# Floor-standing gantry screwdriving robot

**Who needs it**
- Lighting factories that assemble long lamp housings. Screws driven by hand are left out or stand proud.
- We build to order, about 30 machines a year.

**The work**
- Painted housings, 1,020 mm long and 50 mm tall, their end corners rounded 5 mm in plan. The section is a channel 60 mm wide with a round belly of 25 mm radius, its centre 11.5 mm above the channel's underside.
- Screws go down into the top face, anywhere on it. The paint must stay unmarked.
- At least four housings a load, laid in by hand between 700 and 950 mm above the floor.
- M3 pan-head screws with cross recess, 8 to 16 mm long, tightened to between 0.3 and 1.2 N m. Nobody handles single screws.

**Targets**
- One screw every 5 s, averaged over a load; long moves at 700 mm/s or more.
- The bit returns to a taught place within 0.2 mm.
- A screw that isn't home is reported.
- 1 kg in hand for a heavier tool.
- The fixture bears 180 N, work and driving push together.

**The site**
- At most 2,050 mm wide, 1,150 mm deep and 1,450 mm tall, doors shut, supply hose not counted.
- At most 280 kg. Two people roll it to another line, where it must stand firm.
- Dry factory hall, 220 V, 500 W, compressed air at 5 to 7 bar.

**Safety**
- One stop button takes power from all drives and lets the air out.
- The tool mustn't drop onto the work when power fails.

**The maker**
- A builder of special machines with a general machine shop, plastics and fabrication work, printing, finishing and assembly, and outside suppliers for castings, mouldings, profiles, electronics and motion parts.

## Design

## What a load of lamp housings asks for

1. **Five housings at 76 mm pitch.** Four would do, but the fifth needs only 76 mm more depth. The load is 1,020 mm long and 4 × 76 + 60 = 364 mm deep. Strokes of 1,105 and 500 mm take the bit over x −566 to 539 and y 33 to 533. The housings lie within x −509 to 514 and y 38 to 404.

2. **The loads are small and the distances long.** The moving gantry weighs about 23 kg, of which about 6 kg is the head with its 1 kg in hand. A screw needs tens of newtons of push. Stiffness and inertia decide more than strength.

## Moving the screwdriver over standing work

3. **The table stands still.** A travelling fixture 388 mm deep would sweep at least 388 + 364 = 752 mm and need guides under a 1,200 mm plate that is loaded at its ends. Standing work needs none, and the operator always loads in the same place.

4. **Two Y modules, 1,374 mm apart, both driven.** With one module, the head would hang up to 1.25 m out: 6.2 kg × 9.81 × 1.25 = 76 N m of roll on a 15 mm rail, before the beam's own weight. Driving one side only would make a 15 kg beam yaw at every start: 15 × 5.9 × 0.69 = 61 N m.

5. **Belts, not screws.** At 700 mm/s, a 16 mm ball screw of 20 mm lead turns at 2,100 rpm. Over 1.25 m, fixed at one end and supported at the other, it whirls at roughly 1,600. X and Y use a 15 mm wide belt of 5 mm pitch on 20 teeth, 100 mm a turn. Z uses 3 mm pitch, 60 mm a turn.

6. **What each axis has:**
   - Y: two 1.2 N m steppers through 3:1 angle gearboxes give 135 N at 600 mm/s, so 135 / 23 = 5.9 m/s². The gearbox cuts the inertia that the motor sees to a ninth.
   - X: a 1.9 N m stepper has 0.95 N m left at 480 rpm; 0.95 / 0.0159 = 60 N at 800 mm/s, or 9.7 m/s² for 6.2 kg.
   - Z: 0.6 / 0.00955 = 63 N at 400 mm/s, against about 31 N of weight with the extra kilogram.
   - Z guide: 65 N of push, 115 mm ahead of the rail, puts 65 × 115 / 60 = 125 N on each block, which is rated at 2.84 kN.

7. **One extrusion for all three long modules.** It is 90 × 42 mm, with a rib for the rail and a trough for the belt. For X it lies on its side on a 12 mm plate, so its two walls carry the bending. Counting only those, at about 300 mm² each and 40 mm from the middle, a 61 N head bends the 1,374 mm span by about 0.05 mm.

8. **Joints that allow for scatter.** X stands on two dowels 1,000 mm apart, one in a hole and one in a slot. The beam is dowelled to the right carriage only; the left end settles on its screws' clearance.

9. **Ends of travel.** On X and Y, optical switches trip first, and rubber buffers stand 3 mm beyond. Y brings ½ × 23 × 0.6² = 4.1 J, shared by two buffers; over 10 mm that is about 207 N each on average. Pressed to half its 20 mm, each rubber takes about 4.6 J by estimate, against 2.5 J, or 3.4 J at 700 mm/s, where the head stands at one end and puts about 14 kg on that side.

## Getting a screw under the bit

10. **Screws are blown through a hose.** Fetching each one from a pick-up point would cost up to 2 × 1.08 m, or 3.1 s at 700 mm/s. The shortest screw is 10.4 mm long with its head, so it can't turn over in a 6.2 mm bore.

11. **Two sprung jaws catch it.** A 16 mm air cylinder brings nose and driver down 11 mm together. The nose then lands on its buffer, and the bit pushes the screw through the jaws for another 39 mm. The cylinder's last 10 mm compress a cushion spring.

12. **The cushion sets the push.** The cylinder gives 100 N at 5 bar. The spring, 1.3 N/mm, passes on about 45 N at a seated screw and 1.3 × (98 − 48) = 65 N with the longest one standing out. Z's motor holds 1.2 / 0.00955 = 126 N.

13. **Torque after depth means a good screw.** An optical switch trips 0.5 mm before the driver's depth stop, and the screwdriver reports its clutch.

## Nests, table and cabinet

14. **ABS nests on phenolic plates.** Plastic spares the paint. Three rails hold each housing at both ends and in the middle. Their tops are 821 mm above the floor.

15. **An 8 mm steel top on a welded frame of 40 × 2 tube.** A cross rib stands 300 mm each side of the middle. The middle nest lies over the widest gap, 560 mm between the ribs. There, 180 N bends a strip 386 mm wide by about 0.19 mm. The weight also steadies the machine: Y's peak thrust of 325 N at 1.02 m gives 330 N m, against about 850 N m from 230 kg on feet some 375 mm from the middle.

16. **Posts 141 mm tall.** With Z up, the jaws pass 872 mm above the floor. The housings' tops lie at about 840.

## How the pieces are made at 30 a year

- **Frame:** sawn tube and laser-cut plate, welded. The posts' seats are milled into the loose top; what the welds pull is shimmed.
- **Skins, covers, trays, flags:** laser-cut and folded, so no tooling.
- **Module bodies, covers, posts:** 6063 extrusions, sawn; seats are milled where accuracy is needed.
- **Carriages, brackets, clamps:** 6061 plate, mostly in two set-ups.
- **Studs, sleeve, inlet:** turned. The jaws are milled from tool steel and hardened.
- **Nests:** milled ABS; 30 of each rail a year don't justify a mould.
- **Bought:** motors, gearboxes, guides, belts, screwdriver, feeder, cylinder, valves, chains, levelling casters, controls.

## Cables and hoses

- The head's lines rise through the table at the right rear, cross in the Y chain, then in the X chain behind the beam. Dividers part cables from air tubes.
- The screw hose hangs free behind the beam and is tied to the tool's lines beside the head's top, 447 mm from its fitting. Tied shorter, it is pulled into the holder's stroke.

## Order of assembly and service

1. Mill the loose top, then weld and coat the cabinet; fit casters, backplate, doors, console and rear panel.
2. Bolt on the fixture and the shimmed posts.
3. Build each module on the bench. The idler is laid into the belt's loop and then slid onto its stud, because the flanges stop the belt from being lifted on.
4. Mount the Y modules, beam, X, Z and tool slide.
5. Fit chains, feeder and lines; tension, home and teach.

Service: the covers unscrew, a jack screw tensions each long belt, and the electrics are behind the front doors and the rear panel.

## Check against the brief

- **Housings, reach, load count:** met; five, every point of the top faces. The bit's lowest point can be set between 749 and 849 mm above the floor.
- **Loading height:** met, 821 mm.
- **Unmarked paint:** to be tested.
- **Screws and torque:** met; M3 × 8 to 16, 0.2 to 1.6 N m.
- **5 s a screw:** to be tested. The longest takes 32 turns, 1.9 s, plus about 1 s of moves; the blowing time is open.
- **Long moves:** met on X, 800 mm/s. Missed on Y, 600 mm/s, which costs under 0.1 s over the load's depth. At 700 mm/s, 1,260 motor rpm, Y's motors would still give about 116 N and its buffers would do, but how the drag chains stay clear of their trays at that speed has to be worked out.
- **0.2 mm:** to be tested. One encoder count is 0.025 mm on X; belt play adds to it, and so does the bit's 0.15 mm each way in its guide. Their total has to be worked out first; the guide may have to be closer.
- **Screw not home:** to be tested. Differences in housing height add to the 0.5 mm window, so the buyer has to be asked for their tolerance.
- **1 kg in hand:** met, see 6.
- **180 N:** met; the table top gives about 0.19 mm at the worst place, stressed to about 6 N/mm² of its steel's 235.
- **Size:** open until the guard and the rod lock are drawn; without them 1,846 mm wide, about 1,030 deep with its hanging lines, 1,311 tall with Z up.
- **Mass:** open until the guard is drawn; without it 230 to 260 kg by estimate, to be weighed. Screens 1.6 × 0.9 m in plan and 0.7 m high take about 5 m² of 3 mm polycarbonate, 18 kg before any frame, so at 260 kg the cabinet would have to get lighter.
- **Moving and standing:** met; levelling casters of 250 kg each. Loose on its rubber feet, the 10 kg feeder could slide off in a move, and a strap can be forgotten; four M6 screws through the shelf hold it by its feet.
- **500 W:** to be tested. The supplies could give 350 + 108 + 60 = 518 W together. The drives' current must therefore be limited in their settings, so that the inlet draws at most 500 W, losses included; that may cost acceleration, and the limit is still to be worked out.
- **Air at 5 to 7 bar:** met; at 5 bar the cylinder's 100 N stand against at most 65 N from the cushion.
- **Stop:** met; two contactors in series cut the supplies of the axes and the screwdriver, and a valve dumps the air. Fed from the controller, the feeder's own drive would keep its 24 V after a stop, so that is taken behind both contactors, like the valves'.
- **No drop:** met for the Z slide, whose brake holds 126 N against 31 N. Missed for the driver slide: once the air is gone, only friction holds it, and it may sink through its 50 mm. The cylinder needs a rod lock that springs shut without air; its length adds to the 1,311 mm, and its release air still needs a way to the head, as the X chain is full.

Not accepted: nothing guards the gantry, and a fence or light curtain can't be left to the site. The machine needs its own screens all round and above, an interlocked front door, and an enabling switch on the pendant for teaching with that door open; the screens' room and weight, with 20 kg left, have to be worked out.

Weak spots still open:
- The cushion spring's fatigue margin with the longest screw is only about 1.14 by estimate, so it is a spare part, and a stronger one has to be calculated.
- The screw hose passes the moving driver holder by only a few millimetres; it needs a clip that keeps it clear.
- Nothing clamps the housings. They have 3 mm of play lengthwise and 1 mm across, so the operator pushes each one against the left rail. That leaves the 1 mm across, which can put a screw beside its hole: each seat needs a sprung plastic pad at the side.

## An open gantry and a driver that can sink

The guard, the rod lock and Y's 700 mm/s aren't in the model that follows. All three hold up its release, as do the drives' current limit and the weak spots above.

design.py (build123d, millimetres) builds the pieces and their assembly, and ends with product, the parts list, where each made piece names the folder of its shop programs. Part 1 of 5:

FILE: design.py
"""Floor-standing gantry screwdriving robot: twin Y modules, X beam, Z module and a blow-fed screwdriver."""

import math
from collections import namedtuple
from contextlib import contextmanager

from build123d import *


def grid(dx, dy, x=0, y=0):
    """The four corners of a rectangle about (x, y)."""
    return [(x + i * dx / 2, y + j * dy / 2) for i in (-1, 1) for j in (-1, 1)]


def row(count, pitch, middle=0):
    """Evenly spaced places about a middle."""
    return [middle + (k - (count - 1) / 2) * pitch for k in range(count)]


UP, DOWN, RIGHT, LEFT, BACK, FRONT = (0, 0, 1), (0, 0, -1), (1, 0, 0), (-1, 0, 0), (0, 1, 0), (0, -1, 0)
SIDES = (-1, 1)
CUT = Mode.SUBTRACT

# Metric screws, by thread size
PITCH = {3: 0.5, 4: 0.7, 5: 0.8, 6: 1}
CLEAR = {3: 3.4, 4: 4.5, 5: 5.5, 6: 6.6}
SINK_D = {3: 6.5, 4: 8, 5: 10, 6: 11}
SINK = {3: 3.3, 4: 4.5, 5: 5.5, 6: 6.5}
CAP_HEAD = {3: (5.5, 2.5), 4: (7, 3), 5: (8.5, 4), 6: (10, 5)}  # ISO 4762: head, key
PAN_HEAD = {3: (5.6, 2.4), 4: (8, 3.1), 5: (9.5, 3.7)}  # ISO 7045: head, height
RIVET_NUT_D, RIVET_NUT_HEAD, RIVET_NUT_L, RIVET_NUT_THREAD = 7, 1, 9, 5.5  # M5 blind rivet nut, as set
WASHER_T, TOOTHED_T, TAG_T, STUD_FLANGE = 1.6, 0.5, 0.8, 1  # ISO 7089 M6, DIN 6798 M4, an M4 ring terminal and a weld stud
PRESS, SEAT_PRESS, BEARING_PRESS = 0.03, 0.02, 0.01  # a pressed shank's oversize; the undersize of a dowel's and of a bearing's seat
LEAD_IN, BRAZE_GAP = 0.5, 0.03
SHEET_BREAK = 0.3  # brushed by hand onto the cut edges of sheets and covers that are too large to tumble
PIN_D, PIN_OUT, PIN_DEEP, PIN_SLIP = 5, 5, 6.5, 0.02  # the gantry's dowels stand out into reamed slip holes

# Cabinet
TABLE_W, TABLE_D, TABLE_Z, TABLE_T = 1500, 850, 730, 8
TUBE, TUBE_WALL, TUBE_R = 40, 2, 3
SKIN, PLATE_SHEET = 1.2, 2
CASTER_H, CASTER_PLATE, CASTER_PLATE_T, CASTER_HOLES = 87, 73, 4, grid(58, 58)  # levelling caster, size 60
CASTER_D, CASTER_WHEEL_D, CASTER_TRAIL = 72, 50, 46
PAD, PAD_T = 95, 10
FRAME_LOW, FRAME_HIGH = CASTER_H + PAD_T, TABLE_Z - TABLE_T
OPEN_W, OPEN_D, OPEN_LOW, OPEN_HIGH = TABLE_W - 2 * TUBE, TABLE_D - 2 * TUBE, FRAME_LOW + TUBE, FRAME_HIGH - TUBE
LEG_X = (TABLE_W - TUBE) / 2
STIFFENER_X, UPRIGHT_Y = 300, 440
FLOOR_W = 1470
LINTEL_Z = 592  # underside of the rail over the doors
DOOR_GAP, DOOR_LIFT, DOOR_T, DOOR_SWING = 3, 2, 20, 90
DOOR_W, DOOR_H = (OPEN_W - 3 * DOOR_GAP) / 2, LINTEL_Z - OPEN_LOW - 2 * DOOR_LIFT
DOOR_X, DOOR_Z = (DOOR_W + DOOR_GAP) / 2, (OPEN_LOW + LINTEL_Z) / 2
PIVOT_X, PIVOT_D, PIVOT_L, PIVOT_PLAY = DOOR_X + DOOR_W / 2 - DOOR_T, 8, 5, 0.4
STAY_W, STAY_RIVET_D = 16, 5.1  # a slotted stay stops each door
DOOR_PIVOT, STAY_EYE, STAY_PIN = Vector(PIVOT_X, DOOR_T / 2), Vector(PIVOT_X - 150, 12), Vector(PIVOT_X - 240, 30)
BOLT_X, BOLT_LIFT, BOLT_KEEP, BOLT_PAD = -60, 6, 8.5, (65, 30, 4)  # holds the left door to the sill
BOLT_PLATE, BOLT_D, BOLT_AXIS, BOLT_THROW, BOLT_HOLES = (65, 27, 1), 7, 4.6, 15, grid(55.8, 18.2, -32.5)  # barrel bolt 65
BOLT_Y, BOLT_DETENT = SKIN + BOLT_PAD[2] + BOLT_AXIS, -41  # a sprung ball in the upper strap holds the bolt shot or drawn
CATCH, CATCH_HOLES = (70, 14, 14), row(2, 58)
LOCK_X, LOCK_Z, LOCK, LOCK_CUP, LOCK_HOLES = 53, 356, (28, 86, 6), (20, 54), [(0, y) for y in row(2, 68)]
REAR_PANEL = (TABLE_W - 20, FRAME_HIGH - FRAME_LOW - 16)
REAR_SCREWS = row(5, 340)
FAN_AT, FAN, FAN_T, FAN_PITCH = (-480, 150), 80, 25, 71.5  # 80 mm fan
INLET_AT, INLET_CUT, INLET_PITCH = (-480, -170), (27.5, 47.5), 40  # IEC C14 inlet
BOND_AT, DOOR_BOND, FLOOR_BOND = (-420, -160), (640, SKIN, 260), (640, 130, OPEN_LOW + SKIN)  # earth studs of rear panel, doors and frame
VENT, VENT_PITCH = (60, 5), 12
GROMMET_AT, GROMMET_D = (40, 150), 35  # in the side panels
BUSH_X, BUSH_Y, BUSH_D = 687, 733, 40  # where the cables rise through the table
SHELF_Y, SHELF_W, SHELF_D, SHELF_GUSSET = 670, 290, 300, (36, 118)

# Console
CONSOLE_D, CONSOLE_H, CONSOLE_R, CONSOLE_FLAT, CONSOLE_SLOPE, CONSOLE_RIM = 110, 134, 50, 16, 20, 1
LEDGE, LEDGE_SCREWS = (1440, 15, 6), row(5, 352)
CONTROL_ROW = -51  # down the slope from its upper edge
BUTTON_X, BUTTON_D, STOP_X, STOP_D = row(3, 140), 19, 606, 22
KEYPAD_X, KEYPAD, KEYPAD_CUT, KEYPAD_HOLES = -570, (146, 50), (120, 38), [(x, 0) for x in row(2, 134)]
SOCKET_AT, SOCKET_D = (722, -45), 16  # GX16 socket of the pendant

# Fixture
FIXTURE_Y, FIXTURE, UNDERPLATE_W, FIXTURE_R = 221, (1200, 388, 12), 1120, 8
FIXTURE_Z = TABLE_Z + 2 * FIXTURE[2]
FIXTURE_SCREWS, FIXTURE_BOLTS, BOLT_SINK_D, BOLT_SINK = grid(556, 330), [(x, 163) for x in row(2, 350)], 13, 8
FIXTURE_DOWELS, DOWEL_D = [(x, -73) for x in row(2, 654)], 6
SPARE_HOLES = [*grid(1178, 258), *grid(1178, 202), *[(x, -y) for x, y in FIXTURE_DOWELS], (-562, -129), (-548, -171)]
TABLE_SPARES = [(613, 565), (613, 707)]
NEST_L, NEST_H, RISER_H, NEST_R = 386, 49, 18, 4
NEST_W, WIDE_NEST_W = 48, 75
NEST_X = (-497, 13, 508.5)
NESTS, LANDS = row(5, 76), row(4, 76)
POCKET_W, POCKET_H, TROUGH_R, TROUGH_Z = 61, 17, 25.5, 43.5
POCKET_L, WIDE_POCKET_L = 36, 43
NOTCH_W, NOTCH_H, NEST_SINK = 11, 6, 37
TAB, TAB_IN = (10, 26, 3), 5
PENDANT_AT, PENDANT_TURN, PENDANT_H = (386, 26), -3, 28

# Posts
GANTRY_X, POST_Y = 687, (294, 658)
POST_SEAT, POST_SEAT_RIM = 1, 0.5  # four seats, milled before the top is welded on; what the welds pull is shimmed out
POST, POST_SHIFT, POST_WALL, POST_PANEL, POST_PORTS = (28, 90, 140 + POST_SEAT), -4, 3.5, 64, row(2, 76)
POST_CELL, POST_PINS = 22, row(2, 58)
FOOT, FOOT_R, FOOT_HOLES = (86, 100, 10), 7, grid(66, 82)

# Guides, belts and idlers: catalogue sizes
Guide = namedtuple("Guide", "rail_w rail_h waist pitch screw head sink height gap width length steel holes deep")
GUIDE_15 = Guide(15, 15, 11, 60, 4, 7.5, 5.3, 28, 4.3, 34, 61.4, 39.4, (26, 26), 5)
GUIDE_12 = Guide(12, 8, 10, 25, 3, 6, 4.5, 13, 3, 27, 34.7, 21.7, (15, 20), 4)
Belt = namedtuple("Belt", "pitch width tip land back root crest groove flange")  # tip, land and back: radii on a pulley
BELT_5M = Belt(5, 15, 13.4, 15.35, 17.1, 3, 1.6, 3.3, 36)  # HTD 5M
BELT_3M = Belt(3, 9, 8, 9.17, 10.35, 1.7, 1, 1.9, 23)  # HTD 3M
TEETH, FLANGE_T, BELT_PLAY = 20, 1.2, 1
Idler = namedtuple("Idler", "bore outside wide collar groove ring")  # bearing, stud collar, DIN 471 groove and ring
IDLER_608 = Idler(8, 22, 7, 12, 7.6, 0.8)
IDLER_685 = Idler(5, 11, 5, 6.8, 4.8, 0.6)
BORE_RING_D, BORE_GROOVE, BORE_RING_T = 23, 1.1, 1  # DIN 472 groove and ring, 22 bore
MOTOR, MOTOR_PITCH, MOTOR_PILOT, MOTOR_SEAT, MOTOR_FLANGE = 56.4, 47.14, 38.1, 38.2, 5  # NEMA 23
SHAFT_D, SHAFT_L, SHAFT_FLAT = 8, 21, 3.5
ENCODER_L, BRAKE = 11, (56, 25)
SHORT_MOTOR, LONG_MOTOR = 45 + ENCODER_L, 76 + ENCODER_L
GEARBOX, GEAR_RATIO, GEAR_FLANGE = 57, 3, (34, 42)  # the angle gearbox under each Y module; its motor lies outboard

# Belt modules: x runs from the idler end, z from the mounting face to the cover
BODY_W, BODY_H, BODY_WALL, MODULE_H = 90, 42, 9, 63
BODY_FLOOR, BODY_LEDGE, TROUGH_W, RIB_W, RIB_H = 5, 10, 37, 16, 19
RAIL_SHOULDER, SEAT_STOCK = (3, 3), 0.5  # the rail lies against a shoulder; seat and shoulder are milled in one pass
BODY_PORTS = grid(BODY_W - BODY_WALL, 29, 0, 22.5)
T_SLOT_Z, T_SLOT_MOUTH, T_SLOT_LIP, T_SLOT = 27, 3.4, 1.5, (3.5, 6)
BODY_FLUTES, FLUTE = row(3, 3.5, 16.5), (1.6, 0.5)
COVER_T, COVER_EDGE = 2.5, 9
Y_COVER_W, X_COVER_W, X_COVER_LIP = 112, 78, (5, 7.5)
GLIDE, GLIDE_PLAY = (10, 6), 0.2  # acetal glides lead each cover through its carriage
CARRIAGE_GLIDES, BAR_GLIDES = grid(96, 50), [(x, 32) for x in row(2, 96)]
Y_COVER_PORTS = [(y, MODULE_H - COVER_EDGE / 2) for y in row(2, Y_COVER_W - COVER_EDGE)]
X_COVER_SCREWS, X_COVER_FLUTES = row(2, 38), row(6, 4.5)
Y_CAP_T, X_CAP_T, X_CAP_SHOULDER = 8, 10, 52
Module = namedtuple("Module", "length drive at home far splitter")  # places along the body
Y_TRAVEL, X_TRAVEL, Z_TRAVEL = 500, 1105, 100
Y_AT, X_AT = 623, 134  # where the carriages stand
Y_HOME, X_HOME, OVERRUN = 628, 128, 3  # a switch trips at each end of the travel, and the buffer stands that much further on
Y_MODULE = Module(764, 733, Y_AT, Y_HOME, Y_HOME - Y_TRAVEL, 520)
X_MODULE = Module(1370, 1338, X_AT, X_HOME, X_HOME + X_TRAVEL, 1160)
IDLER_AT, RAIL_START, RAIL_SHORT, BELT_Z = 23, 44, 20, 15
IDLER_PLATE, IDLER_BOSS, IDLER_SLOT, TAKE_UP = (46, 54, 4), (32, 12), 13, 5
IDLER_SCREWS, LUG_AT, LUG, JACK_Z = grid(24, 44), 58, (10, 54, 12), -7
BLOCKS = row(2, 90)
CARRIAGE_Z = RIB_H + GUIDE_15.height
CARRIAGE, WING_T = (128, 64, 12), 6
Y_EARS, Y_EAR_W, Y_EAR_T, Y_EAR_H = (31, 96), 142, 13, 22
X_EAR_L, X_EAR_W, X_EAR_T, X_EAR_H = 112, 104, 10, 18
BAR, BAR_SCREWS, BAR_SCREW_Y = (X_EAR_L, 27, 9), row(3, 34), 46.5
CLAMP_L, ANCHOR_T, PRESSER, SQUEEZE = 27, 8, (-4, 27, 13), 0.3
CLAMP_SCREWS, CLAMP_SCREW_Z = row(2, 15), 13
ACCESS_D = 8  # a driver reaches the clamp's screws through the wall
BUFFER_D, BUFFER_H = 16, 12  # Z: a rubber sleeve on a shoulder screw takes the slide's 0.2 J
BUMPER, BUMPER_Y, BUMPER_Z = (16, 20), 27, 21  # X and Y: the guide blocks clear pulley and idler with the rubber pressed to half its length
BUMPER_BLOCK, BUMPER_WALL, BUMPER_SCREWS = (37, 16, 20), 8, (14, 31)
STRIKER, STRIKER_Y, STRIKER_SCREWS = (72, 15, 34), 26, row(2, 46)  # bridges the belt clamp and meets the buffers
SWITCH_Y, SWITCH, SWITCH_HOLES = -28, (24, 12, 3), row(2, 17)
FLAG, FLAG_T, FLAG_HOLES = (20, 18, 29), 1, [(x, 11) for x in row(2, 10)]
LEAD_HOLE, LEAD_D, SENSOR_PLUG = 7, 2.5, (6.5, 20)  # the hole passes the lead's M5 plug, and a slit bush closes it
SPLITTER, SPLITTER_HOLES, SPLITTER_PORTS = (17, 26, 16), row(2, 24), row(3, 8)
LEAD_Y, LEAD_BUSHES, LEAD_CLIP, LEAD_CLIP_PITCH = -32, row(2, 70), (12, 7, 5), 150  # the leads lie clipped to the ledge
Y_START, Y_BASE = 34, TABLE_Z - POST_SEAT + 2 * FOOT[2] + POST[2]
SLOT_SCREWS = row(3, 163, 407)

# Beam
BEAM = (2 * GANTRY_X + Y_EAR_W, Y_EARS[1] - Y_EARS[0], 12)
BEAM_Y, BEAM_Z = Y_START + Y_AT + sum(Y_EARS) / 2, Y_BASE + CARRIAGE_Z + Y_EAR_H
EAR_SCREW_PITCH, X_PINS = 48, [(x, 5) for x in row(2, 1000)]
X_PIN_DEEP, X_PIN_FLOAT = 2 * PIN_OUT, 3  # the left dowel stands in a slot that is so much longer than wide
X_BACK, X_Z = 731, BEAM_Z + BEAM[2] + BODY_W / 2
BEAM_SCREWS = [(x, z) for x in row(4, 308) for z in sorted({z for _, z in BODY_PORTS})]

# Drag chains and their trays
Chain = namedtuple("Chain", "pitch width height bend links divider")  # the divider parts the cables from the air tubes
X_CHAIN, Y_CHAIN = Chain(20, 36, 18, 24, 70, 4), Chain(33, 48, 22, 48, 20, -9.7)
TONGUE, CHAIN_TIE = 22, 17  # each end link has a tongue to which the lines are tied
CHEEK, CROSSBAR, CHAIN_PIN, CHAIN_PLAY, CHAIN_HOLES = 3.6, 1.5, 6, 0.1, row(2, 14)
CHAIN_SAG, CHAIN_SPARE = 4, 7  # how far a link turns back, and how far past its angle in the loop
LIGHT_SHEET, HEAVY_SHEET = 1.5, 3
X_TRAY, X_TRAY_X, X_TRAY_SCREWS, X_TRAY_DROP = (1300, 55, 18), -35, row(5, 300), 12
X_CHAIN_Y, X_CHAIN_FIXED, X_CHAIN_RISE = 765, 587, 96
Y_TRAY, Y_TRAY_Y, Y_TRAY_Z, Y_TRAY_LIP = (74, 644, 38), 398, 886, 13
Y_CHAIN_X, Y_CHAIN_FIXED, Y_CHAIN_END = 773, 572, 695
TOW_X, TOW, TOW_FOOT, TOW_HOLES = 740, (55, 26, 26), 32, [(-20, y) for y in row(2, 13)]
TOW_Y = Y_CHAIN_END + Y_CHAIN.pitch / 2

# Head: x to the right, y up, z toward the operator, from the foot of the Z module's back face
HEAD_X, HEAD_Y, HEAD_Z = X_AT - X_MODULE.length / 2, X_BACK - CARRIAGE_Z - X_EAR_H - BAR[2], 911
Z_BASE, Z_CAP_T, Z_DEPTH, HOOD_D, HOOD_H = (85, 287, 8), 8, 53, 82, 70
Z_MOUNTS = grid(66, 64, 0, X_Z - HEAD_Z)
Z_CAP_SCREWS, Z_COVER_SCREWS, Z_SIDE_SCREWS, Z_COVER_W = row(2, 56), row(2, 40), row(3, 94, 113), 55
HOOD_SCREW_Z = -66
Z_BELT_X, Z_BELT_Z, Z_IDLER_Y, Z_MOTOR_Y, Z_TAKE_UP = 13, 14.5, 12, 255, 3  # the motor slides to tension the belt
Z_RAIL_X, Z_RAIL_Y, Z_RAIL_L, Z_HOME, Z_BLOCKS = -14, 126, 200, 176, row(2, 60)
Z_LIFT, Z_EAR_Y = 20, 176  # the slide stands that far under the top of its travel; the middle of its ears
Z_AT, Z_SWITCH_Y = Z_HOME - Z_LIFT, Z_HOME + 8
Z_SPACER = (24, 27, 22)
Z_CARRIAGE_Z = Z_BASE[2] + GUIDE_12.height + Z_SPACER[2]
Z_CARRIAGE, Z_EAR_T, Z_EAR_H = (78, 98, 8), 9.5, 15
Z_EAR_SCREWS = [*grid(68, 82), *grid(68, 34)]
Z_BUFFER_X, Z_SWITCH_X, Z_LEAD_Y = 32.5, -35, 226
SPLITTER_AT = (-10, 182)
STUD_608, STUD_685 = (IDLER_608, BELT_Z, IDLER_BOSS[1] - 1), (IDLER_685, Z_BELT_Z - Z_BASE[2], Z_BASE[2] - 1)  # bearing, its height, shank
SLIDE, SLIDE_Y, SLIDE_Z = (78, 228, 8), 9, Z_CARRIAGE_Z + Z_EAR_H
TOOL_RAIL_X, TOOL_RAIL_L = 4, 226
TOOL_Z = SLIDE_Z + SLIDE[2] + GUIDE_12.height  # face of the two blocks
BIT_X, BIT_Z = -9, 129
NOSE_STROKE, BIT_STROKE, CUSHION_STROKE = 11, 50, 10
STOP_BAR, STOP_BAR_SCREWS = (78, 20, 6), row(2, 50)
NOSE_STOP, NOSE_STOP_X, NOSE_STOP_Z, NOSE_LUG = (10, 7), 24, 72, 12  # a lug of the nose plate lands on this buffer
NOSE_BLOCK_Y, DRIVER_BLOCK_Y = 43, 122
TOOL_PLATE_W, TOOL_SCREWS = 34, row(2, 18)
REGISTER, TOOL_PIN = 1.5, (3, 8)  # from the rail to the bit and to the nose, a shoulder and a dowel locate each joint
NOSE_PLATE_H, NOSE_PLATE_T, ARM_Y, ARM_T, ARM_BOSS = 51, 6, 6, 10, 26
HOLDER_Y, HOLDER_T, HOLDER_W, HOLDER_FRONT, HOLDER_SLIT = 68, 12, 48, 26, 3
HOLDER_HOSE_R = 5  # the corner that comes down beside the screw hose
DRIVER_PLATE_H, DRIVER_PLATE_T, DRIVER_PLATE_STEP = 72, 16, (37, 7)
CYLINDER_X, CYLINDER_Z, CYLINDER_NOSE = 26, 102, 10  # M10 x 1 nose
CYLINDER_L, CYLINDER_CAP, CYLINDER_BORE, PISTON_ROD, PISTON_REACH = 137, 19, 16, 5, 99
CYLINDER_PORTS, CYLINDER_TURN, BARREL_D = (9, 128), 40, 17.5
REED_AT, REED, REED_BAND = (CYLINDER_L + BIT_STROKE + CUSHION_STROKE) / 2, (8, 7, 22), (5, 0.3)  # reports the bit drawn back
DEPTH_FLAG, DEPTH_FLAG_X, DEPTH_FLAG_Y, DEPTH_FLAG_HOLES = (26, 20, 24), -22, 97, [(x, 15) for x in row(2, 10)]
DEPTH_SET = 4  # the flag follows the depth screw so far each way
DEPTH_WINDOW = 0.5  # the depth switch trips that far before the holder meets the depth screw
BRACKET_T, BRACKET_SCREWS = 6, row(3, 26)
PUSH_ROD, PUSH_ROD_TAP, HANGER_D, HANGER_TAP, ROD_PLAY = (8, 86), (5, 12), 6, (3, 9), 0.2
HANGER_X, HANGER_Z, DEPTH_X, DEPTH_Z = 3, 105, -8, 101
DRIVER_NECK, DRIVER_TOP, BIT_D, BIT_L, CHUCK_Y, CHUCK_D = 30, 172, 4, 88, -44, 13  # heights from the holder's top
DRIVER_TURN, PLUG_L = 12, 40

# Nose: z up from where the inlet meets the bit's line
NOSE_Y, NOSE_TURN, NOSE, NOSE_LOW = -43, 38, (24, 16, 30), -3
SCREW_BORE, INLET_ANGLE, INLET_SEAT, INLET_FACE, INLET_D, INLET_L, INLET_DEEP = 6.2, 30, 26, 12, 8, 18, 6
INLET_BORE, INLET_MOUTH, INLET_THREAD = 6.1, 6.7, (10, 1, 6)  # M10 x 1
HOSE_FITTING, HOSE_SOCKET = (13, 21), (8.2, 14)  # a push-in fitting: its collet grips the 8 x 6 hose and leaves the bore whole
SLEEVE_D, SLEEVE_COLLAR, SLEEVE_BORE, SLEEVE_SPIGOT = 18, 20, (14, 12), (8, 6)
SLEEVE_GUIDE, SLEEVE_FLAT = 4.3, (8.2, 4)  # the bit's guide; the set screw's flat, from the axis and along it
JAW_T, JAW_PLAY, JAW_SLOT_X, JAW_PIVOT, JAW_PIN, JAW_OPEN = 10, 0.2, 6, (9, 16), 2, 8
JAW_TAIL, JAW_SHOULDER, JAW_TIP = (7.7, 28), -4.5, -16
JAW_BORE, JAW_MOUTH, JAW_RAMP = 5.9, 3.2, (-10, -14)  # for screws from M3 x 8 to M3 x 16
JAW_SPRING_Z, JAW_SPRING_SEAT, JAW_SPRING_X = 24.5, 3.3, (5.5, 10.5)
Spring = namedtuple("Spring", "wire outer coils free fitted")
CUSHION_SPRING = Spring(1.5, 13, 26, 98, PUSH_ROD[1] - HOLDER_T)
NOSE_SPRING_SEAT = (9.5, 5)  # in the holder's underside: it keeps the coils apart at full stroke
NOSE_SPRING = Spring(0.6, 9, 30, 105, HOLDER_Y + NOSE_SPRING_SEAT[1] - ARM_Y)  # 2.8 to 5.7 N, which add to the nose's weight
JAW_SPRING = Spring(0.4, 3, 4, 6.6, JAW_SPRING_X[1] - JAW_SPRING_X[0])

# Feeder and air set
FEEDER_AT, FEEDER, FEEDER_LEVELS = (-903, 672), (226, 228), (25, 65, 76, 257)  # tops of feet, base, band and case
FEEDER_FEET, FEEDER_TAP = grid(FEEDER[0] - 36, FEEDER[1] - 50), 9  # tapped M6 from below, for the screws through the shelf
WINDOW, WINDOW_Y = (198, 78), -7
TRACK_Z, OUTLET_Z = 190, 100
REGULATOR_AT, REGULATOR_STAND, REGULATOR_HOLES = (-2, 197), 30, [(x, 38) for x in row(2, 40)]

# Backplate: each unit's middle, its size, and the axis along which its two screws lie
BACKPLATE, BACKPLATE_T, BACKPLATE_Z, BACKPLATE_HOLES = (1100, 400), 5, 370, grid(2 * STIFFENER_X, 370)
DUCT, DUCT_SLOT, DUCT_PITCH, DUCT_SCREWS = (1020, 60, 60), 6, 12, row(4, 320)  # runs between the two rows of units
DUCT_FIXING = 10  # length of the slots in the duct's floor
Unit = namedtuple("Unit", "places size upright")
DRIVE = Unit([(x, 113) for x in row(4, 60, 150)], (34, 106, 75), True)
CONTROLLER = Unit([(-144, 115)], (160, 110, 32), False)
MANIFOLD = Unit([(-468, 90)], (98, 60, 22), False)
DRIVER_SUPPLY = Unit([(-444, -90)], (130, 60, 36), False)
LOGIC_SUPPLY = Unit([(-276, -110)], (129, 97, 30), False)
MOTOR_SUPPLY = Unit([(-66, -118)], (215, 115, 30), False)
DIN_RAIL = Unit([(232, -110)], (300, 35, 7.5), False)  # EN 60715 top-hat rail
FILTER = Unit([(444, -110)], (50, 64, 30), True)
UNITS = (DRIVE, CONTROLLER, MOTOR_SUPPLY, LOGIC_SUPPLY, DRIVER_SUPPLY, FILTER, MANIFOLD, DIN_RAIL)
EAR, EAR_T = 14, 1.5
VALVE, VALVE_X, VALVE_Y = (18, 100, 49), row(4, 22), 14  # dump valve, bit stroke, separator, blow air
RAIL_DEVICES = {"Safety relay": ([108], (45, 100, 105)), "Contactor": ([156, 204], (45, 78, 85)), "Terminals": ([284], (110, 46, 42)), "Breaker": ([360], (36, 80, 70))}
BOARD_AT, BOARD, BOARD_HOLES, BOARD_HOLE, STANDOFF = (-324, 100), (110, 80, 1.6), grid(100, 70), 3.2, 10
BOARD_EDGE_Y, BOARD_LOWER, BOARD_UPPER = 33, row(3, 36), row(4, 22)  # terminals: supply, inputs, start; valves, brake
EARTH_AT = (492, -80)


# ---------------------------------------------------------------- features

def span(size):
    return size if isinstance(size, tuple) else (-size / 2, size / 2)


def about(middle, size):
    return (middle - size / 2, middle + size / 2)


def level(points, z):
    return [(x, y, z) for x, y in points]


def shifted(points, dx, dy):
    return [(x + dx, y + dy) for x, y in points]


def block(x, y, z, radius=0, mode=Mode.ADD):
    """An extruded rectangle; each size is (from, to), or a width about zero."""
    (x0, x1), (y0, y1), (z0, z1) = (sorted(span(size)) for size in (x, y, z))
    with BuildSketch(Plane.XY.offset(z0)) as outline:
        with Locations(((x0 + x1) / 2, (y0 + y1) / 2)):
            RectangleRounded(x1 - x0, y1 - y0, radius) if radius else Rectangle(x1 - x0, y1 - y0)
    extrude(outline.sketch, amount=z1 - z0, mode=mode)


def plate(size, radius=0):
    block(size[0], size[1], (0, size[2]), radius)


def outline_of(plane, corners):
    """A polygon; a corner with a third number is rounded to that radius."""
    with BuildSketch(plane) as outline:
        Polygon(*[corner[:2] for corner in corners], align=None)
        for x, y, radius in (corner for corner in corners if len(corner) == 3):
            fillet(outline.vertices().sort_by_distance((x, y, 0))[0], radius)
    return outline.sketch


def prism(plane, corners, length, mode=Mode.ADD):
    start, end = sorted(span(length))
    extrude(outline_of(plane.offset(start), corners), amount=end - start, dir=plane.z_dir, mode=mode)


def mirrored(half):
    """A whole outline from its right half."""
    return [*half, *[(-corner[0], *corner[1:]) for corner in reversed(half)]]


def turned(profile, mode=Mode.ADD):
    """A revolve about z through (radius, z) corners."""
    revolve(outline_of(Plane.XZ, profile), Axis.Z, mode=mode)


def fold(plane, path, thick, length, radius=None):
    """Bent sheet: the path is one of its faces, and the metal lies on the path's left."""
    radius, points = radius or thick, [Vector(p) for p in path]
    normals = [Vector(0, 0, 1).cross(b - a).normalized() for a, b in zip(points, points[1:])]
    near, far = [], []
    for point, before, after in zip(points, [normals[0], *normals], [*normals, normals[-1]]):
        other, turn = point + (before + after) * (thick / (1 + before.dot(after))), before.cross(after).Z
        near.append((point.X, point.Y, radius + thick * (turn > 0))[:3 if turn else 2])
        far.append((other.X, other.Y, radius + thick * (turn < 0))[:3 if turn else 2])
    prism(plane, near + far[::-1], length)


def boss(d, starts, way, length, mode=Mode.ADD):
    with Locations(*[Plane(start, z_dir=way).location for start in starts]):
        Cylinder(d / 2, length, align=(Align.CENTER, Align.CENTER, Align.MIN), mode=mode)


def hexagon(flats, z, mode=Mode.ADD):
    with BuildSketch(Plane.XY.offset(z[0])) as outline:
        RegularPolygon(flats / 2, 6, major_radius=False)
    extrude(outline.sketch, amount=z[1] - z[0], mode=mode)


def slots(length, width, middles, z, turn=0, mode=CUT):
    with BuildSketch(Plane.XY.offset(z[0])) as outline:
        with Locations(*middles):
            SlotOverall(length, width, rotation=turn)
    extrude(outline.sketch, amount=z[1] - z[0], mode=mode)


def pads(size, middles, z, radius=0, mode=Mode.ADD):
    with BuildSketch(Plane.XY.offset(z[0])) as outline:
        with Locations(*middles):
            RectangleRounded(*size, radius) if radius else Rectangle(*size)
    extrude(outline.sketch, amount=z[1] - z[0], mode=mode)


def drill(d, mouths, way, depth):
    boss(d, mouths, way, depth, CUT)


def tap(size, mouths, way, depth, blind=False):
    """A thread, plain at its major diameter; a blind one is drilled three pitches deeper."""
    drill(size, mouths, way, depth)
    if blind:
        drill(size - PITCH[size], mouths, way, depth + 3 * PITCH[size])


def counterbore(size, mouths, way, depth, sink=None):
    drill(CLEAR[size], mouths, way, depth)
    drill(SINK_D[size], mouths, way, sink or SINK[size])


def break_edges(sheet, thick, size):
    """Chamfers the edges cut so far, on both faces of a flat or folded sheet; a size of 0 leaves them as they come off the laser."""
    if size:
        tangents = sheet.faces().filter_by(GeomType.CYLINDER).edges().filter_by(GeomType.LINE)
        chamfer([edge for edge in sheet.edges() if edge not in tangents and round(edge.length, 3) != thick], size)


def rail_holes(guide, length, middle=0):
    return row(int((length - 2 * guide.head) // guide.pitch) + 1, guide.pitch, middle)


def rail_span(module):
    """A module's rail: its length and its middle."""
    end = module.drive - RAIL_SHORT
    return end - RAIL_START, (end + RAIL_START) / 2


def rib_ends(module):
    """Where the rail's rib gives way to the pulleys."""
    return (0, RAIL_START), (module.drive - RAIL_SHORT, module.length)


def buffer_places(a, b):
    """Where the buffers stand that the Z belt's clamp meets at both ends of its travel."""
    reach = (CLAMP_L + BUFFER_D) / 2
    return min(a, b) - reach, max(a, b) + reach


def beyond_ends(module, reach):
    """The two places that lie so far outside a module's travel."""
    return [end + s * reach for end, s in zip(sorted((module.home, module.far)), SIDES)]


def bumper_seats(module, behind=0):
    return beyond_ends(module, OVERRUN + STRIKER[0] / 2 + BUMPER[1] + behind)


def bumper_screws(module):
    return [(x, BUMPER_Y) for behind in BUMPER_SCREWS for x in bumper_seats(module, behind)]


def switch_places(module):
    """Both end switches, each with the hole by which its lead leaves."""
    return list(zip(beyond_ends(module, FLAG[0] / 2), (module.splitter + x for x in LEAD_BUSHES)))


def post_places():
    return [(s * GANTRY_X, y) for s in SIDES for y in POST_Y]


def post_pins(x=0, y=0):
    return [(x, y + POST_SHIFT + pin) for pin in POST_PINS]


def anchor_middle(belt):
    return belt.back - SQUEEZE - ANCHOR_T / 2


def console_under(y):
    """Height of the console top's underside, from the table's face."""
    return -SKIN + min(y + CONSOLE_FLAT, 0) * math.tan(math.radians(CONSOLE_SLOPE))


SLOPE = Plane(Location((0, -CONSOLE_FLAT, -SKIN), (CONSOLE_SLOPE, 0, 0)))
INLET_WAY = Vector(0, -math.sin(math.radians(INLET_ANGLE)), math.cos(math.radians(INLET_ANGLE)))


# ---------------------------------------------------------------- cabinet

def tube(length):
    with BuildSketch(Plane.YZ.offset(-length / 2)) as section:
        RectangleRounded(TUBE, TUBE, TUBE_R)
        RectangleRounded(TUBE - 2 * TUBE_WALL, TUBE - 2 * TUBE_WALL, TUBE_R - TUBE_WALL, mode=CUT)
    extrude(section.sketch, amount=length)


def make_leg():
    with BuildPart() as leg:
        tube(FRAME_HIGH - FRAME_LOW)
    return leg.part


def make_front_rail():
    with BuildPart() as rail:
        tube(OPEN_W)
    return rail.part


def both_sides(point):
    return [(s * point.X, point.Y) for s in SIDES]


def catch_holes():
    return [(x, DOOR_T + CATCH[1] / 2) for x in CATCH_HOLES]


def door_nuts():
    return both_sides(DOOR_PIVOT) + catch_holes()


def make_door_rail():
    with BuildPart() as rail:
        tube(OPEN_W)
        drill(RIVET_NUT_D, level(shifted(door_nuts() + both_sides(STAY_PIN), 0, -TUBE / 2), TUBE / 2), DOWN, TUBE_WALL)
        drill(BOLT_KEEP, [(BOLT_X, BOLT_Y - TUBE / 2, TUBE / 2)], DOWN, TUBE_WALL)
    return rail.part


def make_rear_rail():
    with BuildPart() as rail:
        tube(OPEN_W)
        drill(RIVET_NUT_D, [(x, TUBE / 2, 0) for x in REAR_SCREWS], FRONT, TUBE_WALL)
    return rail.part


def make_cross_rail():
    with BuildPart() as rail:
        tube(OPEN_D)
    return rail.part


def make_upright():
    with BuildPart() as upright:
        tube(OPEN_HIGH - OPEN_LOW - SKIN)
        middle = (OPEN_HIGH + OPEN_LOW + SKIN) / 2
        drill(RIVET_NUT_D, [(BACKPLATE_Z + y - middle, -TUBE / 2, 0) for _, y in BACKPLATE_HOLES[:2]], BACK, TUBE_WALL)
    return upright.part


def make_caster_pad():
    with BuildPart() as pad:
        plate((PAD, PAD, PAD_T), TUBE_R)
        tap(6, level(CASTER_HOLES, PAD_T), DOWN, PAD_T)
    return pad.part


def make_table_top(edge_break=SHEET_BREAK):
    with BuildPart() as top:
        block(TABLE_W, (0, TABLE_D), (-TABLE_T, 0))
        break_edges(top, TABLE_T, edge_break)
        drill(BUSH_D, [(s * BUSH_X, BUSH_Y, 0) for s in SIDES], DOWN, TABLE_T)
        pads([size + 2 * POST_SEAT_RIM for size in FOOT[:2]], post_places(), (-POST_SEAT, 0), FOOT_R + POST_SEAT_RIM, CUT)
        drill(PIN_D + PIN_SLIP, level([pin for place in post_places() for pin in post_pins(*place)], 0), DOWN, TABLE_T)
        feet = [hole for place in post_places() for hole in shifted(FOOT_HOLES, *place)]
        tap(6, level(feet + shifted(FIXTURE_BOLTS, 0, FIXTURE_Y) + TABLE_SPARES, 0), DOWN, TABLE_T)
        tap(5, level(shifted(FIXTURE_SCREWS, 0, FIXTURE_Y), 0), DOWN, TABLE_T)
        drill(DOWEL_D - SEAT_PRESS, level(shifted(FIXTURE_DOWELS, 0, FIXTURE_Y), 0), DOWN, TABLE_T)
    return top.part


def make_floor_panel():
    with BuildPart() as panel:
        plate((FLOOR_W, OPEN_D, SKIN))
    return panel.part


def make_side_panel(edge_break=SHEET_BREAK):
    with BuildPart() as panel:
        plate((OPEN_D, OPEN_HIGH - OPEN_LOW, SKIN))
        slots(*VENT, [(x, y) for x in row(3, VENT[0] + 20) for y in row(6, VENT_PITCH, -170)], (0, SKIN))
        break_edges(panel, SKIN, edge_break)
        drill(GROMMET_D, [(*GROMMET_AT, 0)], UP, SKIN)
    return panel.part


def rear_screws():
    return [(x, y) for x in REAR_SCREWS for y in row(2, FRAME_HIGH - FRAME_LOW - TUBE)]


def make_rear_panel(edge_break=SHEET_BREAK):
    with BuildPart() as panel:
        plate((*REAR_PANEL, SKIN), TUBE_R)
        slots(*VENT, [(FAN_AT[0], y) for y in row(7, 8, FAN_AT[1])], (0, SKIN))
        break_edges(panel, SKIN, edge_break)
        pads(INLET_CUT, [INLET_AT], (0, SKIN), 1, CUT)
        drill(CLEAR[6], level(rear_screws(), 0), UP, SKIN)  # wide, for the welded frame's tolerance
        drill(CLEAR[4], level(grid(FAN_PITCH, FAN_PITCH, *FAN_AT), 0), UP, SKIN)
        drill(CLEAR[3], [(x, INLET_AT[1], 0) for x in row(2, INLET_PITCH, INLET_AT[0])], UP, SKIN)
    return panel.part


def door_pan(hinge_side):
    """A pan with four flanges; the pivots go through the upper and the lower one."""
    for plane, wide, long in ((Plane.XZ, DOOR_W, DOOR_H), (Plane.YZ, DOOR_H, DOOR_W)):
        fold(plane, [(-wide / 2, DOOR_T), (-wide / 2, 0), (wide / 2, 0), (wide / 2, DOOR_T)], SKIN, long - 6 * SKIN)
    drill(PIVOT_D + PIVOT_PLAY, [(hinge_side * (PIVOT_X - DOOR_X), -DOOR_H / 2, DOOR_T / 2)], BACK, DOOR_H)
    drill(STAY_RIVET_D, [(hinge_side * (STAY_EYE.X - DOOR_X), -DOOR_H / 2, STAY_EYE.Y)], BACK, SKIN)


def make_left_door():
    with BuildPart() as door:
        door_pan(1)
        drill(BOLT_KEEP, [(-BOLT_X - DOOR_X, -DOOR_H / 2, BOLT_Y)], BACK, SKIN)
    return door.part


def make_right_door():
    lock = (DOOR_X - LOCK_X, LOCK_Z - DOOR_Z)
    with BuildPart() as door:
        door_pan(-1)
        pads((LOCK_CUP[0] + 0.6, LOCK_CUP[1] + 0.6), [lock], (0, SKIN), 1, CUT)
        drill(CLEAR[4], level(shifted(LOCK_HOLES, *lock), 0), UP, SKIN)
    return door.part


def make_door_stay():
    shut, wide_open = ((DOOR_PIVOT + (STAY_EYE - DOOR_PIVOT).rotate(Axis.Z, angle) - STAY_PIN).length for angle in (0, DOOR_SWING))
    near, far, slot = shut - 3, wide_open - PIVOT_PLAY / 2, PIVOT_D + PIVOT_PLAY
    with BuildPart() as stay:
        slots(far + 6 + STAY_W, STAY_W, [(far / 2 + 3, 0)], (0, PLATE_SHEET), mode=Mode.ADD)
        slots(far - near + slot, slot, [((near + far) / 2, 0)], (0, PLATE_SHEET))
        drill(slot, [(0, 0, 0)], UP, PLATE_SHEET)
    return stay.part


def make_bolt_pad():
    with BuildPart() as pad:
        block((-BOLT_PAD[0], 0), BOLT_PAD[1], (-BOLT_PAD[2], 0))
        tap(3, level(BOLT_HOLES, 0), DOWN, BOLT_PAD[2])
    return pad.part


def make_feeder_shelf(edge_break=SHEET_BREAK):
    low, deep = SHELF_GUSSET
    with BuildPart() as shelf:
        fold(Plane.YZ, mirrored([(SHELF_D / 2, -deep), (SHELF_D / 2, 0)]), PLATE_SHEET, (-SHELF_W, 0))
        prism(Plane.XZ, [(0, -deep), (-SHELF_W, -low), (-SHELF_W, -deep)], SHELF_D, CUT)
        break_edges(shelf, PLATE_SHEET, edge_break)
        drill(CLEAR[6], level(shifted(FEEDER_FEET, FEEDER_AT[0] + TABLE_W / 2, FEEDER_AT[1] - SHELF_Y), 0), DOWN, PLATE_SHEET)
    return shelf.part


def unit_holes(unit):
    w, h, _ = unit.size
    return [(0, y) for y in row(2, h + EAR)] if unit.upright else [(x, 0) for x in row(2, w + EAR)]


def make_backplate():
    with BuildPart() as back:
        block(*BACKPLATE, (-BACKPLATE_T, 0), 5)
        drill(CLEAR[5], level(BACKPLATE_HOLES, 0), DOWN, BACKPLATE_T)
        holes = [hole for unit in UNITS for place in unit.places for hole in shifted(unit_holes(unit), *place)]
        tap(4, level(holes + [(x, 0) for x in DUCT_SCREWS] + [EARTH_AT], 0), DOWN, BACKPLATE_T)
        tap(3, level(shifted(BOARD_HOLES, *BOARD_AT), 0), DOWN, BACKPLATE_T)
    return back.part


def make_output_board():
    with BuildPart() as board:
        plate(BOARD)
        drill(BOARD_HOLE, level(BOARD_HOLES, 0), UP, BOARD[2])
    return board.part


# ---------------------------------------------------------------- console

def make_console_ledge():
    with BuildPart() as ledge:
        block(*LEDGE)
        tap(4, [(x, 0, LEDGE[2] / 2) for x in LEDGE_SCREWS], DOWN, LEDGE[2])
    return ledge.part


def make_console_top(edge_break=SHEET_BREAK):
    stretch = 1 / math.cos(math.radians(CONSOLE_SLOPE))
    x, y = TABLE_W / 2 - CONSOLE_R, (CONSOLE_FLAT + CONSOLE_R - CONSOLE_D) * stretch
    with BuildPart() as top:
        fold(Plane.YZ, [(v, console_under(v)) for v in (-CONSOLE_D, -CONSOLE_FLAT, 0)], SKIN, TABLE_W)
        with BuildSketch(SLOPE):
            with Locations(*[(s * (x + CONSOLE_R), y - CONSOLE_R) for s in SIDES]):  # corners, round in plan
                Rectangle(2 * CONSOLE_R, 2 * CONSOLE_R)
            with Locations((-x, y), (x, y)):
                Ellipse(CONSOLE_R, CONSOLE_R * stretch, mode=CUT)
        extrude(amount=SKIN, mode=CUT)
        break_edges(top, SKIN, edge_break)
        with BuildSketch(SLOPE):
            with Locations(*[(b, CONTROL_ROW) for b in BUTTON_X]):
                Circle((BUTTON_D + 0.2) / 2)
            with Locations((STOP_X, CONTROL_ROW)):
                Circle((STOP_D + 0.3) / 2)
            with Locations((KEYPAD_X, CONTROL_ROW)):
                RectangleRounded(*KEYPAD_CUT, 1)
                with Locations(*KEYPAD_HOLES):
                    Circle(CLEAR[3] / 2)
        extrude(amount=SKIN, mode=CUT)
        drill(CLEAR[4], [(x, -LEDGE[1] / 2, 0) for x in LEDGE_SCREWS], DOWN, SKIN)
    return top.part


def make_console_skirt(edge_break=SHEET_BREAK):
    x, y = TABLE_W / 2 - CONSOLE_R, CONSOLE_R - CONSOLE_D
    with BuildPart() as corner:  # its upper edge falls with the top, and stays square to the sheet
        for angle in range(-105, 16, 15):
            high = console_under(y + CONSOLE_R * math.sin(math.radians(angle)))
            with BuildSketch(Plane.XZ.rotated((0, 0, angle))):
                with Locations((CONSOLE_R, high)):
                    Rectangle(10, high + CONSOLE_H + 5, align=(Align.CENTER, Align.MAX))
        loft()
        with BuildSketch():
            Circle(CONSOLE_R)
            Circle(CONSOLE_R - SKIN, mode=CUT)
            Rectangle(CONSOLE_R, CONSOLE_R, align=(Align.MIN, Align.MAX), mode=Mode.INTERSECT)
        extrude(amount=-CONSOLE_H, mode=Mode.INTERSECT)
    with BuildPart() as skirt:
        with Locations((x, y)):
            add(corner.part)
        side = [(y, -CONSOLE_H), (0, -CONSOLE_H), *[(v, console_under(v)) for v in (0, -CONSOLE_FLAT, y)]]
        prism(Plane.YZ, side, (TABLE_W / 2 - SKIN, TABLE_W / 2))
        mirror(about=Plane.YZ)
        block(2 * x, (-CONSOLE_D, SKIN - CONSOLE_D), (-CONSOLE_H, console_under(-CONSOLE_D)))
        if edge_break:  # its two ends; the long edges go into the dressed seams
            chamfer(skirt.edges().filter_by(Axis.Z).group_by(Axis.Y)[-1], edge_break)
    return skirt.part


def make_console_bottom(edge_break=SHEET_BREAK):
    x = TABLE_W / 2 + CONSOLE_RIM
    with BuildPart() as bottom:
        prism(Plane.XY, mirrored([(x, -CONSOLE_D - CONSOLE_RIM, CONSOLE_R + CONSOLE_RIM), (x, 0)]), (0, SKIN))
        break_edges(bottom, SKIN, edge_break)
        drill(SOCKET_D + 0.2, [(*SOCKET_AT, 0)], UP, SKIN)
        drill(CLEAR[4], [(x, -LEDGE[1] / 2, 0) for x in LEDGE_SCREWS], UP, SKIN)
    return bottom.part


# ---------------------------------------------------------------- fixture

def make_underplate():
    _, deep, thick = FIXTURE
    with BuildPart() as under:
        plate((UNDERPLATE_W, deep, thick), FIXTURE_R)
        drill(CLEAR[5], level(FIXTURE_SCREWS, thick), DOWN, thick)
        drill(CLEAR[6], level(FIXTURE_BOLTS, thick), DOWN, thick)
        drill(DOWEL_D + 0.1, level(FIXTURE_DOWELS, thick), DOWN, thick)
    return under.part


def make_fixture_plate():
    thick = FIXTURE[2]
    with BuildPart() as fixture:
        plate(FIXTURE, FIXTURE_R)
        drill(CLEAR[5], level(FIXTURE_SCREWS + SPARE_HOLES, thick), DOWN, thick)
        drill(CLEAR[6], level(FIXTURE_BOLTS, thick), DOWN, thick)
        drill(BOLT_SINK_D, level(FIXTURE_BOLTS, thick), DOWN, BOLT_SINK)
        drill(DOWEL_D + 0.1, level(FIXTURE_DOWELS, thick), DOWN, thick)
        counterbore(5, [(NEST_X[0], y, 0) for y in LANDS[::3]], UP, thick)
        tap(5, [(x, y, thick) for x in NEST_X[1:] for y in LANDS], DOWN, thick)
    return fixture.part


def riser(width):
    plate((width, NEST_L, RISER_H), NEST_R)
    drill(CLEAR[5], [(0, y, RISER_H) for y in LANDS], DOWN, RISER_H)


def make_riser():
    with BuildPart() as part:
        riser(NEST_W)
    return part.part


def make_wide_riser():
    with BuildPart() as part:
        riser(WIDE_NEST_W)
    return part.part

def nest_rail(width, reach):
    """Five seats for lamp housings, open toward +x: a pocket over a round trough."""
    plate((width, NEST_L, NEST_H), NEST_R / 2)
    pads((2 * reach, POCKET_W), [(width / 2, y) for y in NESTS], (NEST_H - POCKET_H, NEST_H), NEST_R + 0.5, CUT)
    drill(2 * TROUGH_R, [(width / 2, y, TROUGH_Z) for y in NESTS], LEFT, reach)


def make_left_nest():
    with BuildPart() as nest:
        nest_rail(NEST_W, POCKET_L)
        tap(3, [(TAB_IN - NEST_W / 2, y, NEST_H) for y in NESTS], DOWN, 9, blind=True)
        tap(5, [(0, y, 0) for y in LANDS[::3]], UP, 18, blind=True)
    return nest.part


def make_middle_nest():
    with BuildPart() as nest:
        nest_rail(NEST_W, 2 * NEST_W)
        counterbore(5, [(0, y, NEST_H) for y in LANDS], DOWN, NEST_H, NEST_SINK)
    return nest.part


def make_right_nest():
    edge = -WIDE_NEST_W / 2
    with BuildPart() as nest:
        nest_rail(WIDE_NEST_W, WIDE_POCKET_L)
        slots(WIDE_NEST_W + NOTCH_W, NOTCH_W, [(edge, y) for y in LANDS], (NEST_H - NOTCH_H, NEST_H))
        counterbore(5, [(0, y, NEST_H) for y in LANDS], DOWN, NEST_H, NEST_SINK)
        tap(3, [(edge + TAB_IN, y, NEST_H) for y in NESTS], DOWN, 9, blind=True)
    return nest.part


def make_nest_tab():
    with BuildPart() as tab:
        plate(TAB, 3)
        drill(CLEAR[3], [(0, 0, 0)], UP, TAB[2])
    return tab.part


# ---------------------------------------------------------------- posts and belt modules

def post_section():
    w, d, panel = POST[0] / 2, POST[1] / 2, POST_PANEL / 2
    side = [(w, -d, 1.5), (w, -panel - 1), (w - 1.5, -panel), (w - 1.5, panel), (w, panel + 1), (w, d, 1.5)]
    outside, cell = outline_of(Plane.XY, mirrored(side)), (POST[0] - 3 - 2 * POST_WALL, POST_CELL)
    with BuildSketch() as section:
        add(outside)
        with GridLocations(0, cell[1] + POST_WALL, 1, 2):  # two cells
            RectangleRounded(*cell, 3, mode=CUT)
    return section.sketch


def make_post():
    with BuildPart() as post:
        extrude(post_section(), amount=POST[2], dir=UP)
        for z, way in ((0, UP), (POST[2], DOWN)):
            tap(6, [(0, y, z) for y in POST_PORTS], way, 15, blind=True)
            drill(PIN_D + PIN_SLIP, [(0, y, z) for y in POST_PINS], way, PIN_DEEP)
    return post.part


def make_post_plate():
    with BuildPart() as foot:
        plate(FOOT, FOOT_R)
        counterbore(6, level(FOOT_HOLES, FOOT[2]), DOWN, FOOT[2])
        counterbore(6, [(0, y + POST_SHIFT, 0) for y in POST_PORTS], UP, FOOT[2])
        drill(PIN_D - SEAT_PRESS, level(post_pins(), 0), UP, FOOT[2])
    return foot.part


def outline_of_body(stock=0):
    """The modules' extrusion: a rib for the rail with stock on its seat, a trough for the belt, fluted walls with a T-slot."""
    out, inner = BODY_W / 2, BODY_W / 2 - BODY_WALL
    lip, floor = out - T_SLOT_LIP, out - T_SLOT_LIP - T_SLOT[0]
    (m0, m1), (t0, t1) = about(T_SLOT_Z, T_SLOT_MOUTH), about(T_SLOT_Z, T_SLOT[1])
    flutes = [p for z in BODY_FLUTES for p in ((out, z - FLUTE[0] / 2), (out - FLUTE[1], z), (out, z + FLUTE[0] / 2))]
    t_slot = [(out, m0), (lip, m0), (lip, t0), (floor, t0), (floor, t1), (lip, t1), (lip, m1), (out, m1)]
    relief = [(inner, t0 - 1), (floor, t0 - 4), (floor, BODY_LEDGE + 5), (inner, BODY_LEDGE + 3)]
    bed = [(inner, BODY_LEDGE), (TROUGH_W / 2, BODY_LEDGE), (TROUGH_W / 2, BODY_FLOOR)]
    half = [(out, 0, 1), *flutes, *t_slot, (out, BODY_H, 1), (inner, BODY_H, 1), *relief, *bed]
    edge, top = -GUIDE_15.rail_w / 2, RIB_H + RAIL_SHOULDER[1]
    rib = [(RIB_W / 2, BODY_FLOOR), (RIB_W / 2, RIB_H + stock), (edge + stock, RIB_H + stock), (edge + stock, top),
           (edge - RAIL_SHOULDER[0], top), (edge - RAIL_SHOULDER[0], BODY_FLOOR)]
    return outline_of(Plane.YZ, half + rib + mirrored(half)[len(half):])


def module_body(module):
    """A length of the extrusion with the seats for rail, motor, idler, buffers and end switches."""
    length, middle = rail_span(module)
    extrude(outline_of_body(), amount=module.length, dir=RIGHT)
    for end in rib_ends(module):
        block(end, TROUGH_W, (BODY_FLOOR, BODY_H), mode=CUT)
    drill(MOTOR_SEAT, [(module.drive, 0, 0)], UP, BODY_LEDGE)
    slots(IDLER_SLOT + TAKE_UP, IDLER_SLOT, [(IDLER_AT, 0)], (0, BODY_FLOOR))
    tap(4, [(x, 0, RIB_H) for x in rail_holes(GUIDE_15, length, middle)], DOWN, 12, blind=True)
    holes = grid(MOTOR_PITCH, MOTOR_PITCH, module.drive) + shifted(IDLER_SCREWS, IDLER_AT, 0)
    tap(4, level(holes + [(LUG_AT, y) for _, y in IDLER_SCREWS[:2]], 0), UP, BODY_LEDGE)
    tap(5, level(bumper_screws(module), 0), UP, BODY_LEDGE)
    drill(ACCESS_D, [(module.at + x, BODY_W / 2, BELT_Z + CLAMP_SCREW_Z) for x in CLAMP_SCREWS], FRONT, BODY_WALL)
    tap(3, [(switch + x, SWITCH_Y, 0) for switch, _ in switch_places(module) for x in SWITCH_HOLES], UP, BODY_LEDGE)
    tap(3, [(module.splitter + x, 0, 0) for x in SPLITTER_HOLES], UP, 7, blind=True)
    drill(LEAD_HOLE, [(x, LEAD_Y, 0) for _, x in switch_places(module)], UP, BODY_LEDGE)
    for x, way in ((0, RIGHT), (module.length, LEFT)):
        tap(5, [(x, y, z) for y, z in BODY_PORTS], way, 14, blind=True)


def make_y_body():
    with BuildPart() as body:
        module_body(Y_MODULE)
        tap(6, [(post + y - Y_START, x, 0) for post in POST_Y for x, y in FOOT_HOLES], UP, BODY_LEDGE)
        drill(PIN_D + PIN_SLIP, [(y - Y_START, x, 0) for post in POST_Y for x, y in post_pins(0, post)], UP, PIN_DEEP)
    return body.part


def x_pin_seats():
    """The mouths of the slot and of the hole that take the beam plate's dowels."""
    return [(X_MODULE.length / 2 + x, -BODY_W / 2, z) for x, z in X_PINS]


def make_x_body():
    middle, (floating, fixed) = X_MODULE.length / 2, x_pin_seats()
    with BuildPart() as body:
        module_body(X_MODULE)
        for x, z in BEAM_SCREWS:
            tap(5, [(middle + x, -BODY_W / 2, z)], BACK, BODY_WALL + (z < BODY_LEDGE), blind=z < BODY_LEDGE)
        tap(4, [(middle + X_TRAY_X + x, BODY_W / 2 - X_TRAY_DROP, 0) for x in X_TRAY_SCREWS], UP, BODY_LEDGE)
        drill(PIN_D + PIN_SLIP, [fixed], BACK, X_PIN_DEEP)
        with BuildSketch(Plane(floating, x_dir=RIGHT, z_dir=BACK)):
            SlotCenterToCenter(X_PIN_FLOAT, PIN_D + PIN_SLIP)
        extrude(amount=X_PIN_DEEP, mode=CUT)
    return body.part


def make_y_cover():
    out, low, under = Y_COVER_W / 2, MODULE_H - COVER_EDGE, MODULE_H - COVER_T
    with BuildPart() as cover:
        half = [(out - COVER_EDGE - 4, under, 2), (out - COVER_EDGE, low, 1), (out, low, 1), (out, MODULE_H, 2)]
        prism(Plane.YZ, mirrored(half), (0, Y_MODULE.length))
        for x, way in ((0, RIGHT), (Y_MODULE.length, LEFT)):
            tap(4, [(x, y, z) for y, z in Y_COVER_PORTS], way, 10, blind=True)
    return cover.part


def make_x_cover(edge_break=SHEET_BREAK):
    out, low, under = X_COVER_W / 2, MODULE_H - X_COVER_LIP[1], MODULE_H - COVER_T
    flutes = [p for y in reversed(X_COVER_FLUTES) if y > 0 for p in ((y + FLUTE[0], MODULE_H), (y, MODULE_H - FLUTE[1]), (y - FLUTE[0], MODULE_H))]
    with BuildPart() as cover:
        half = [(out - X_COVER_LIP[0], under, 0.5), (out - X_COVER_LIP[0], low, 0.5), (out, low, 0.5), (out, MODULE_H, 1.5), *flutes]
        prism(Plane.YZ, mirrored(half), (-X_CAP_T, X_MODULE.length + X_CAP_T))
        if edge_break:
            chamfer(cover.faces().filter_by(Axis.X).edges(), edge_break)
        drill(CLEAR[5], level(x_cover_screws(), MODULE_H), DOWN, COVER_T)
    return cover.part


def x_cover_screws():
    return [(x, y) for x in (-X_CAP_T / 2, X_MODULE.length + X_CAP_T / 2) for y in X_COVER_SCREWS]


def make_y_end_cap():
    low, high = BODY_W / 2 + 1, Y_COVER_W / 2
    with BuildPart() as cap:
        half = [(low, 0, 1), (low, BODY_H, 6), (high, BODY_H + high - low, 2), (high, MODULE_H, 2)]
        prism(Plane.XY, mirrored(half), (0, Y_CAP_T))
        drill(CLEAR[5], level(BODY_PORTS, 0), UP, Y_CAP_T)
        drill(CLEAR[4], level(Y_COVER_PORTS, 0), UP, Y_CAP_T)
    return cap.part


def make_x_end_cap():
    out, seat, top = BODY_W / 2, X_COVER_W / 2 - X_COVER_LIP[0] - 6, MODULE_H - COVER_T
    with BuildPart() as cap:
        prism(Plane.XY, mirrored([(out, 0, 1), (out, X_CAP_SHOULDER, 1), (seat + 7, X_CAP_SHOULDER, 6), (seat, top)]), (0, X_CAP_T))
        drill(CLEAR[5], level(BODY_PORTS, 0), UP, X_CAP_T)
        tap(5, [(x, top, X_CAP_T / 2) for x in X_COVER_SCREWS], FRONT, 12, blind=True)
    return cap.part


def block_screws():
    return [hole for x in BLOCKS for hole in grid(*GUIDE_15.holes, x)]


def carriage_core():
    """The part of a carriage that runs under the cover, on two blocks."""
    plate(CARRIAGE)
    counterbore(4, level(block_screws() + [(x, anchor_middle(BELT_5M)) for x in CLAMP_SCREWS], CARRIAGE[2]), DOWN, CARRIAGE[2])
    tap(3, level(shifted(FLAG_HOLES, 0, SWITCH_Y), 0), UP, CARRIAGE[2])
    counterbore(5, [(x, STRIKER_Y, CARRIAGE[2]) for x in STRIKER_SCREWS], DOWN, CARRIAGE[2])
    drill(GLIDE[0], level(CARRIAGE_GLIDES, MODULE_H - COVER_T - GLIDE_PLAY - CARRIAGE_Z), DOWN, GLIDE[1])


def make_y_carriage():
    front, rear = Y_EARS
    ears, middle = row(2, Y_EAR_W - Y_EAR_T), (front + rear) / 2
    with BuildPart() as carriage:
        half = [(CARRIAGE[1] / 2, -CARRIAGE[0] / 2), (CARRIAGE[1] / 2, front, 8), (Y_EAR_W / 2, front), (Y_EAR_W / 2, rear)]
        prism(Plane.YX, mirrored(half), (-WING_T, 0))
        pads((rear - front, Y_EAR_T), [(middle, y) for y in ears], (0, Y_EAR_H))
        block((0, rear), CARRIAGE[1], (0, CARRIAGE[2]))
        carriage_core()
        tap(5, [(x, y, Y_EAR_H) for x in row(2, EAR_SCREW_PITCH, middle) for y in ears], DOWN, 12, blind=True)
        drill(PIN_D - SEAT_PRESS, [(middle, y, Y_EAR_H) for y in ears], DOWN, Y_EAR_H)
    return carriage.part
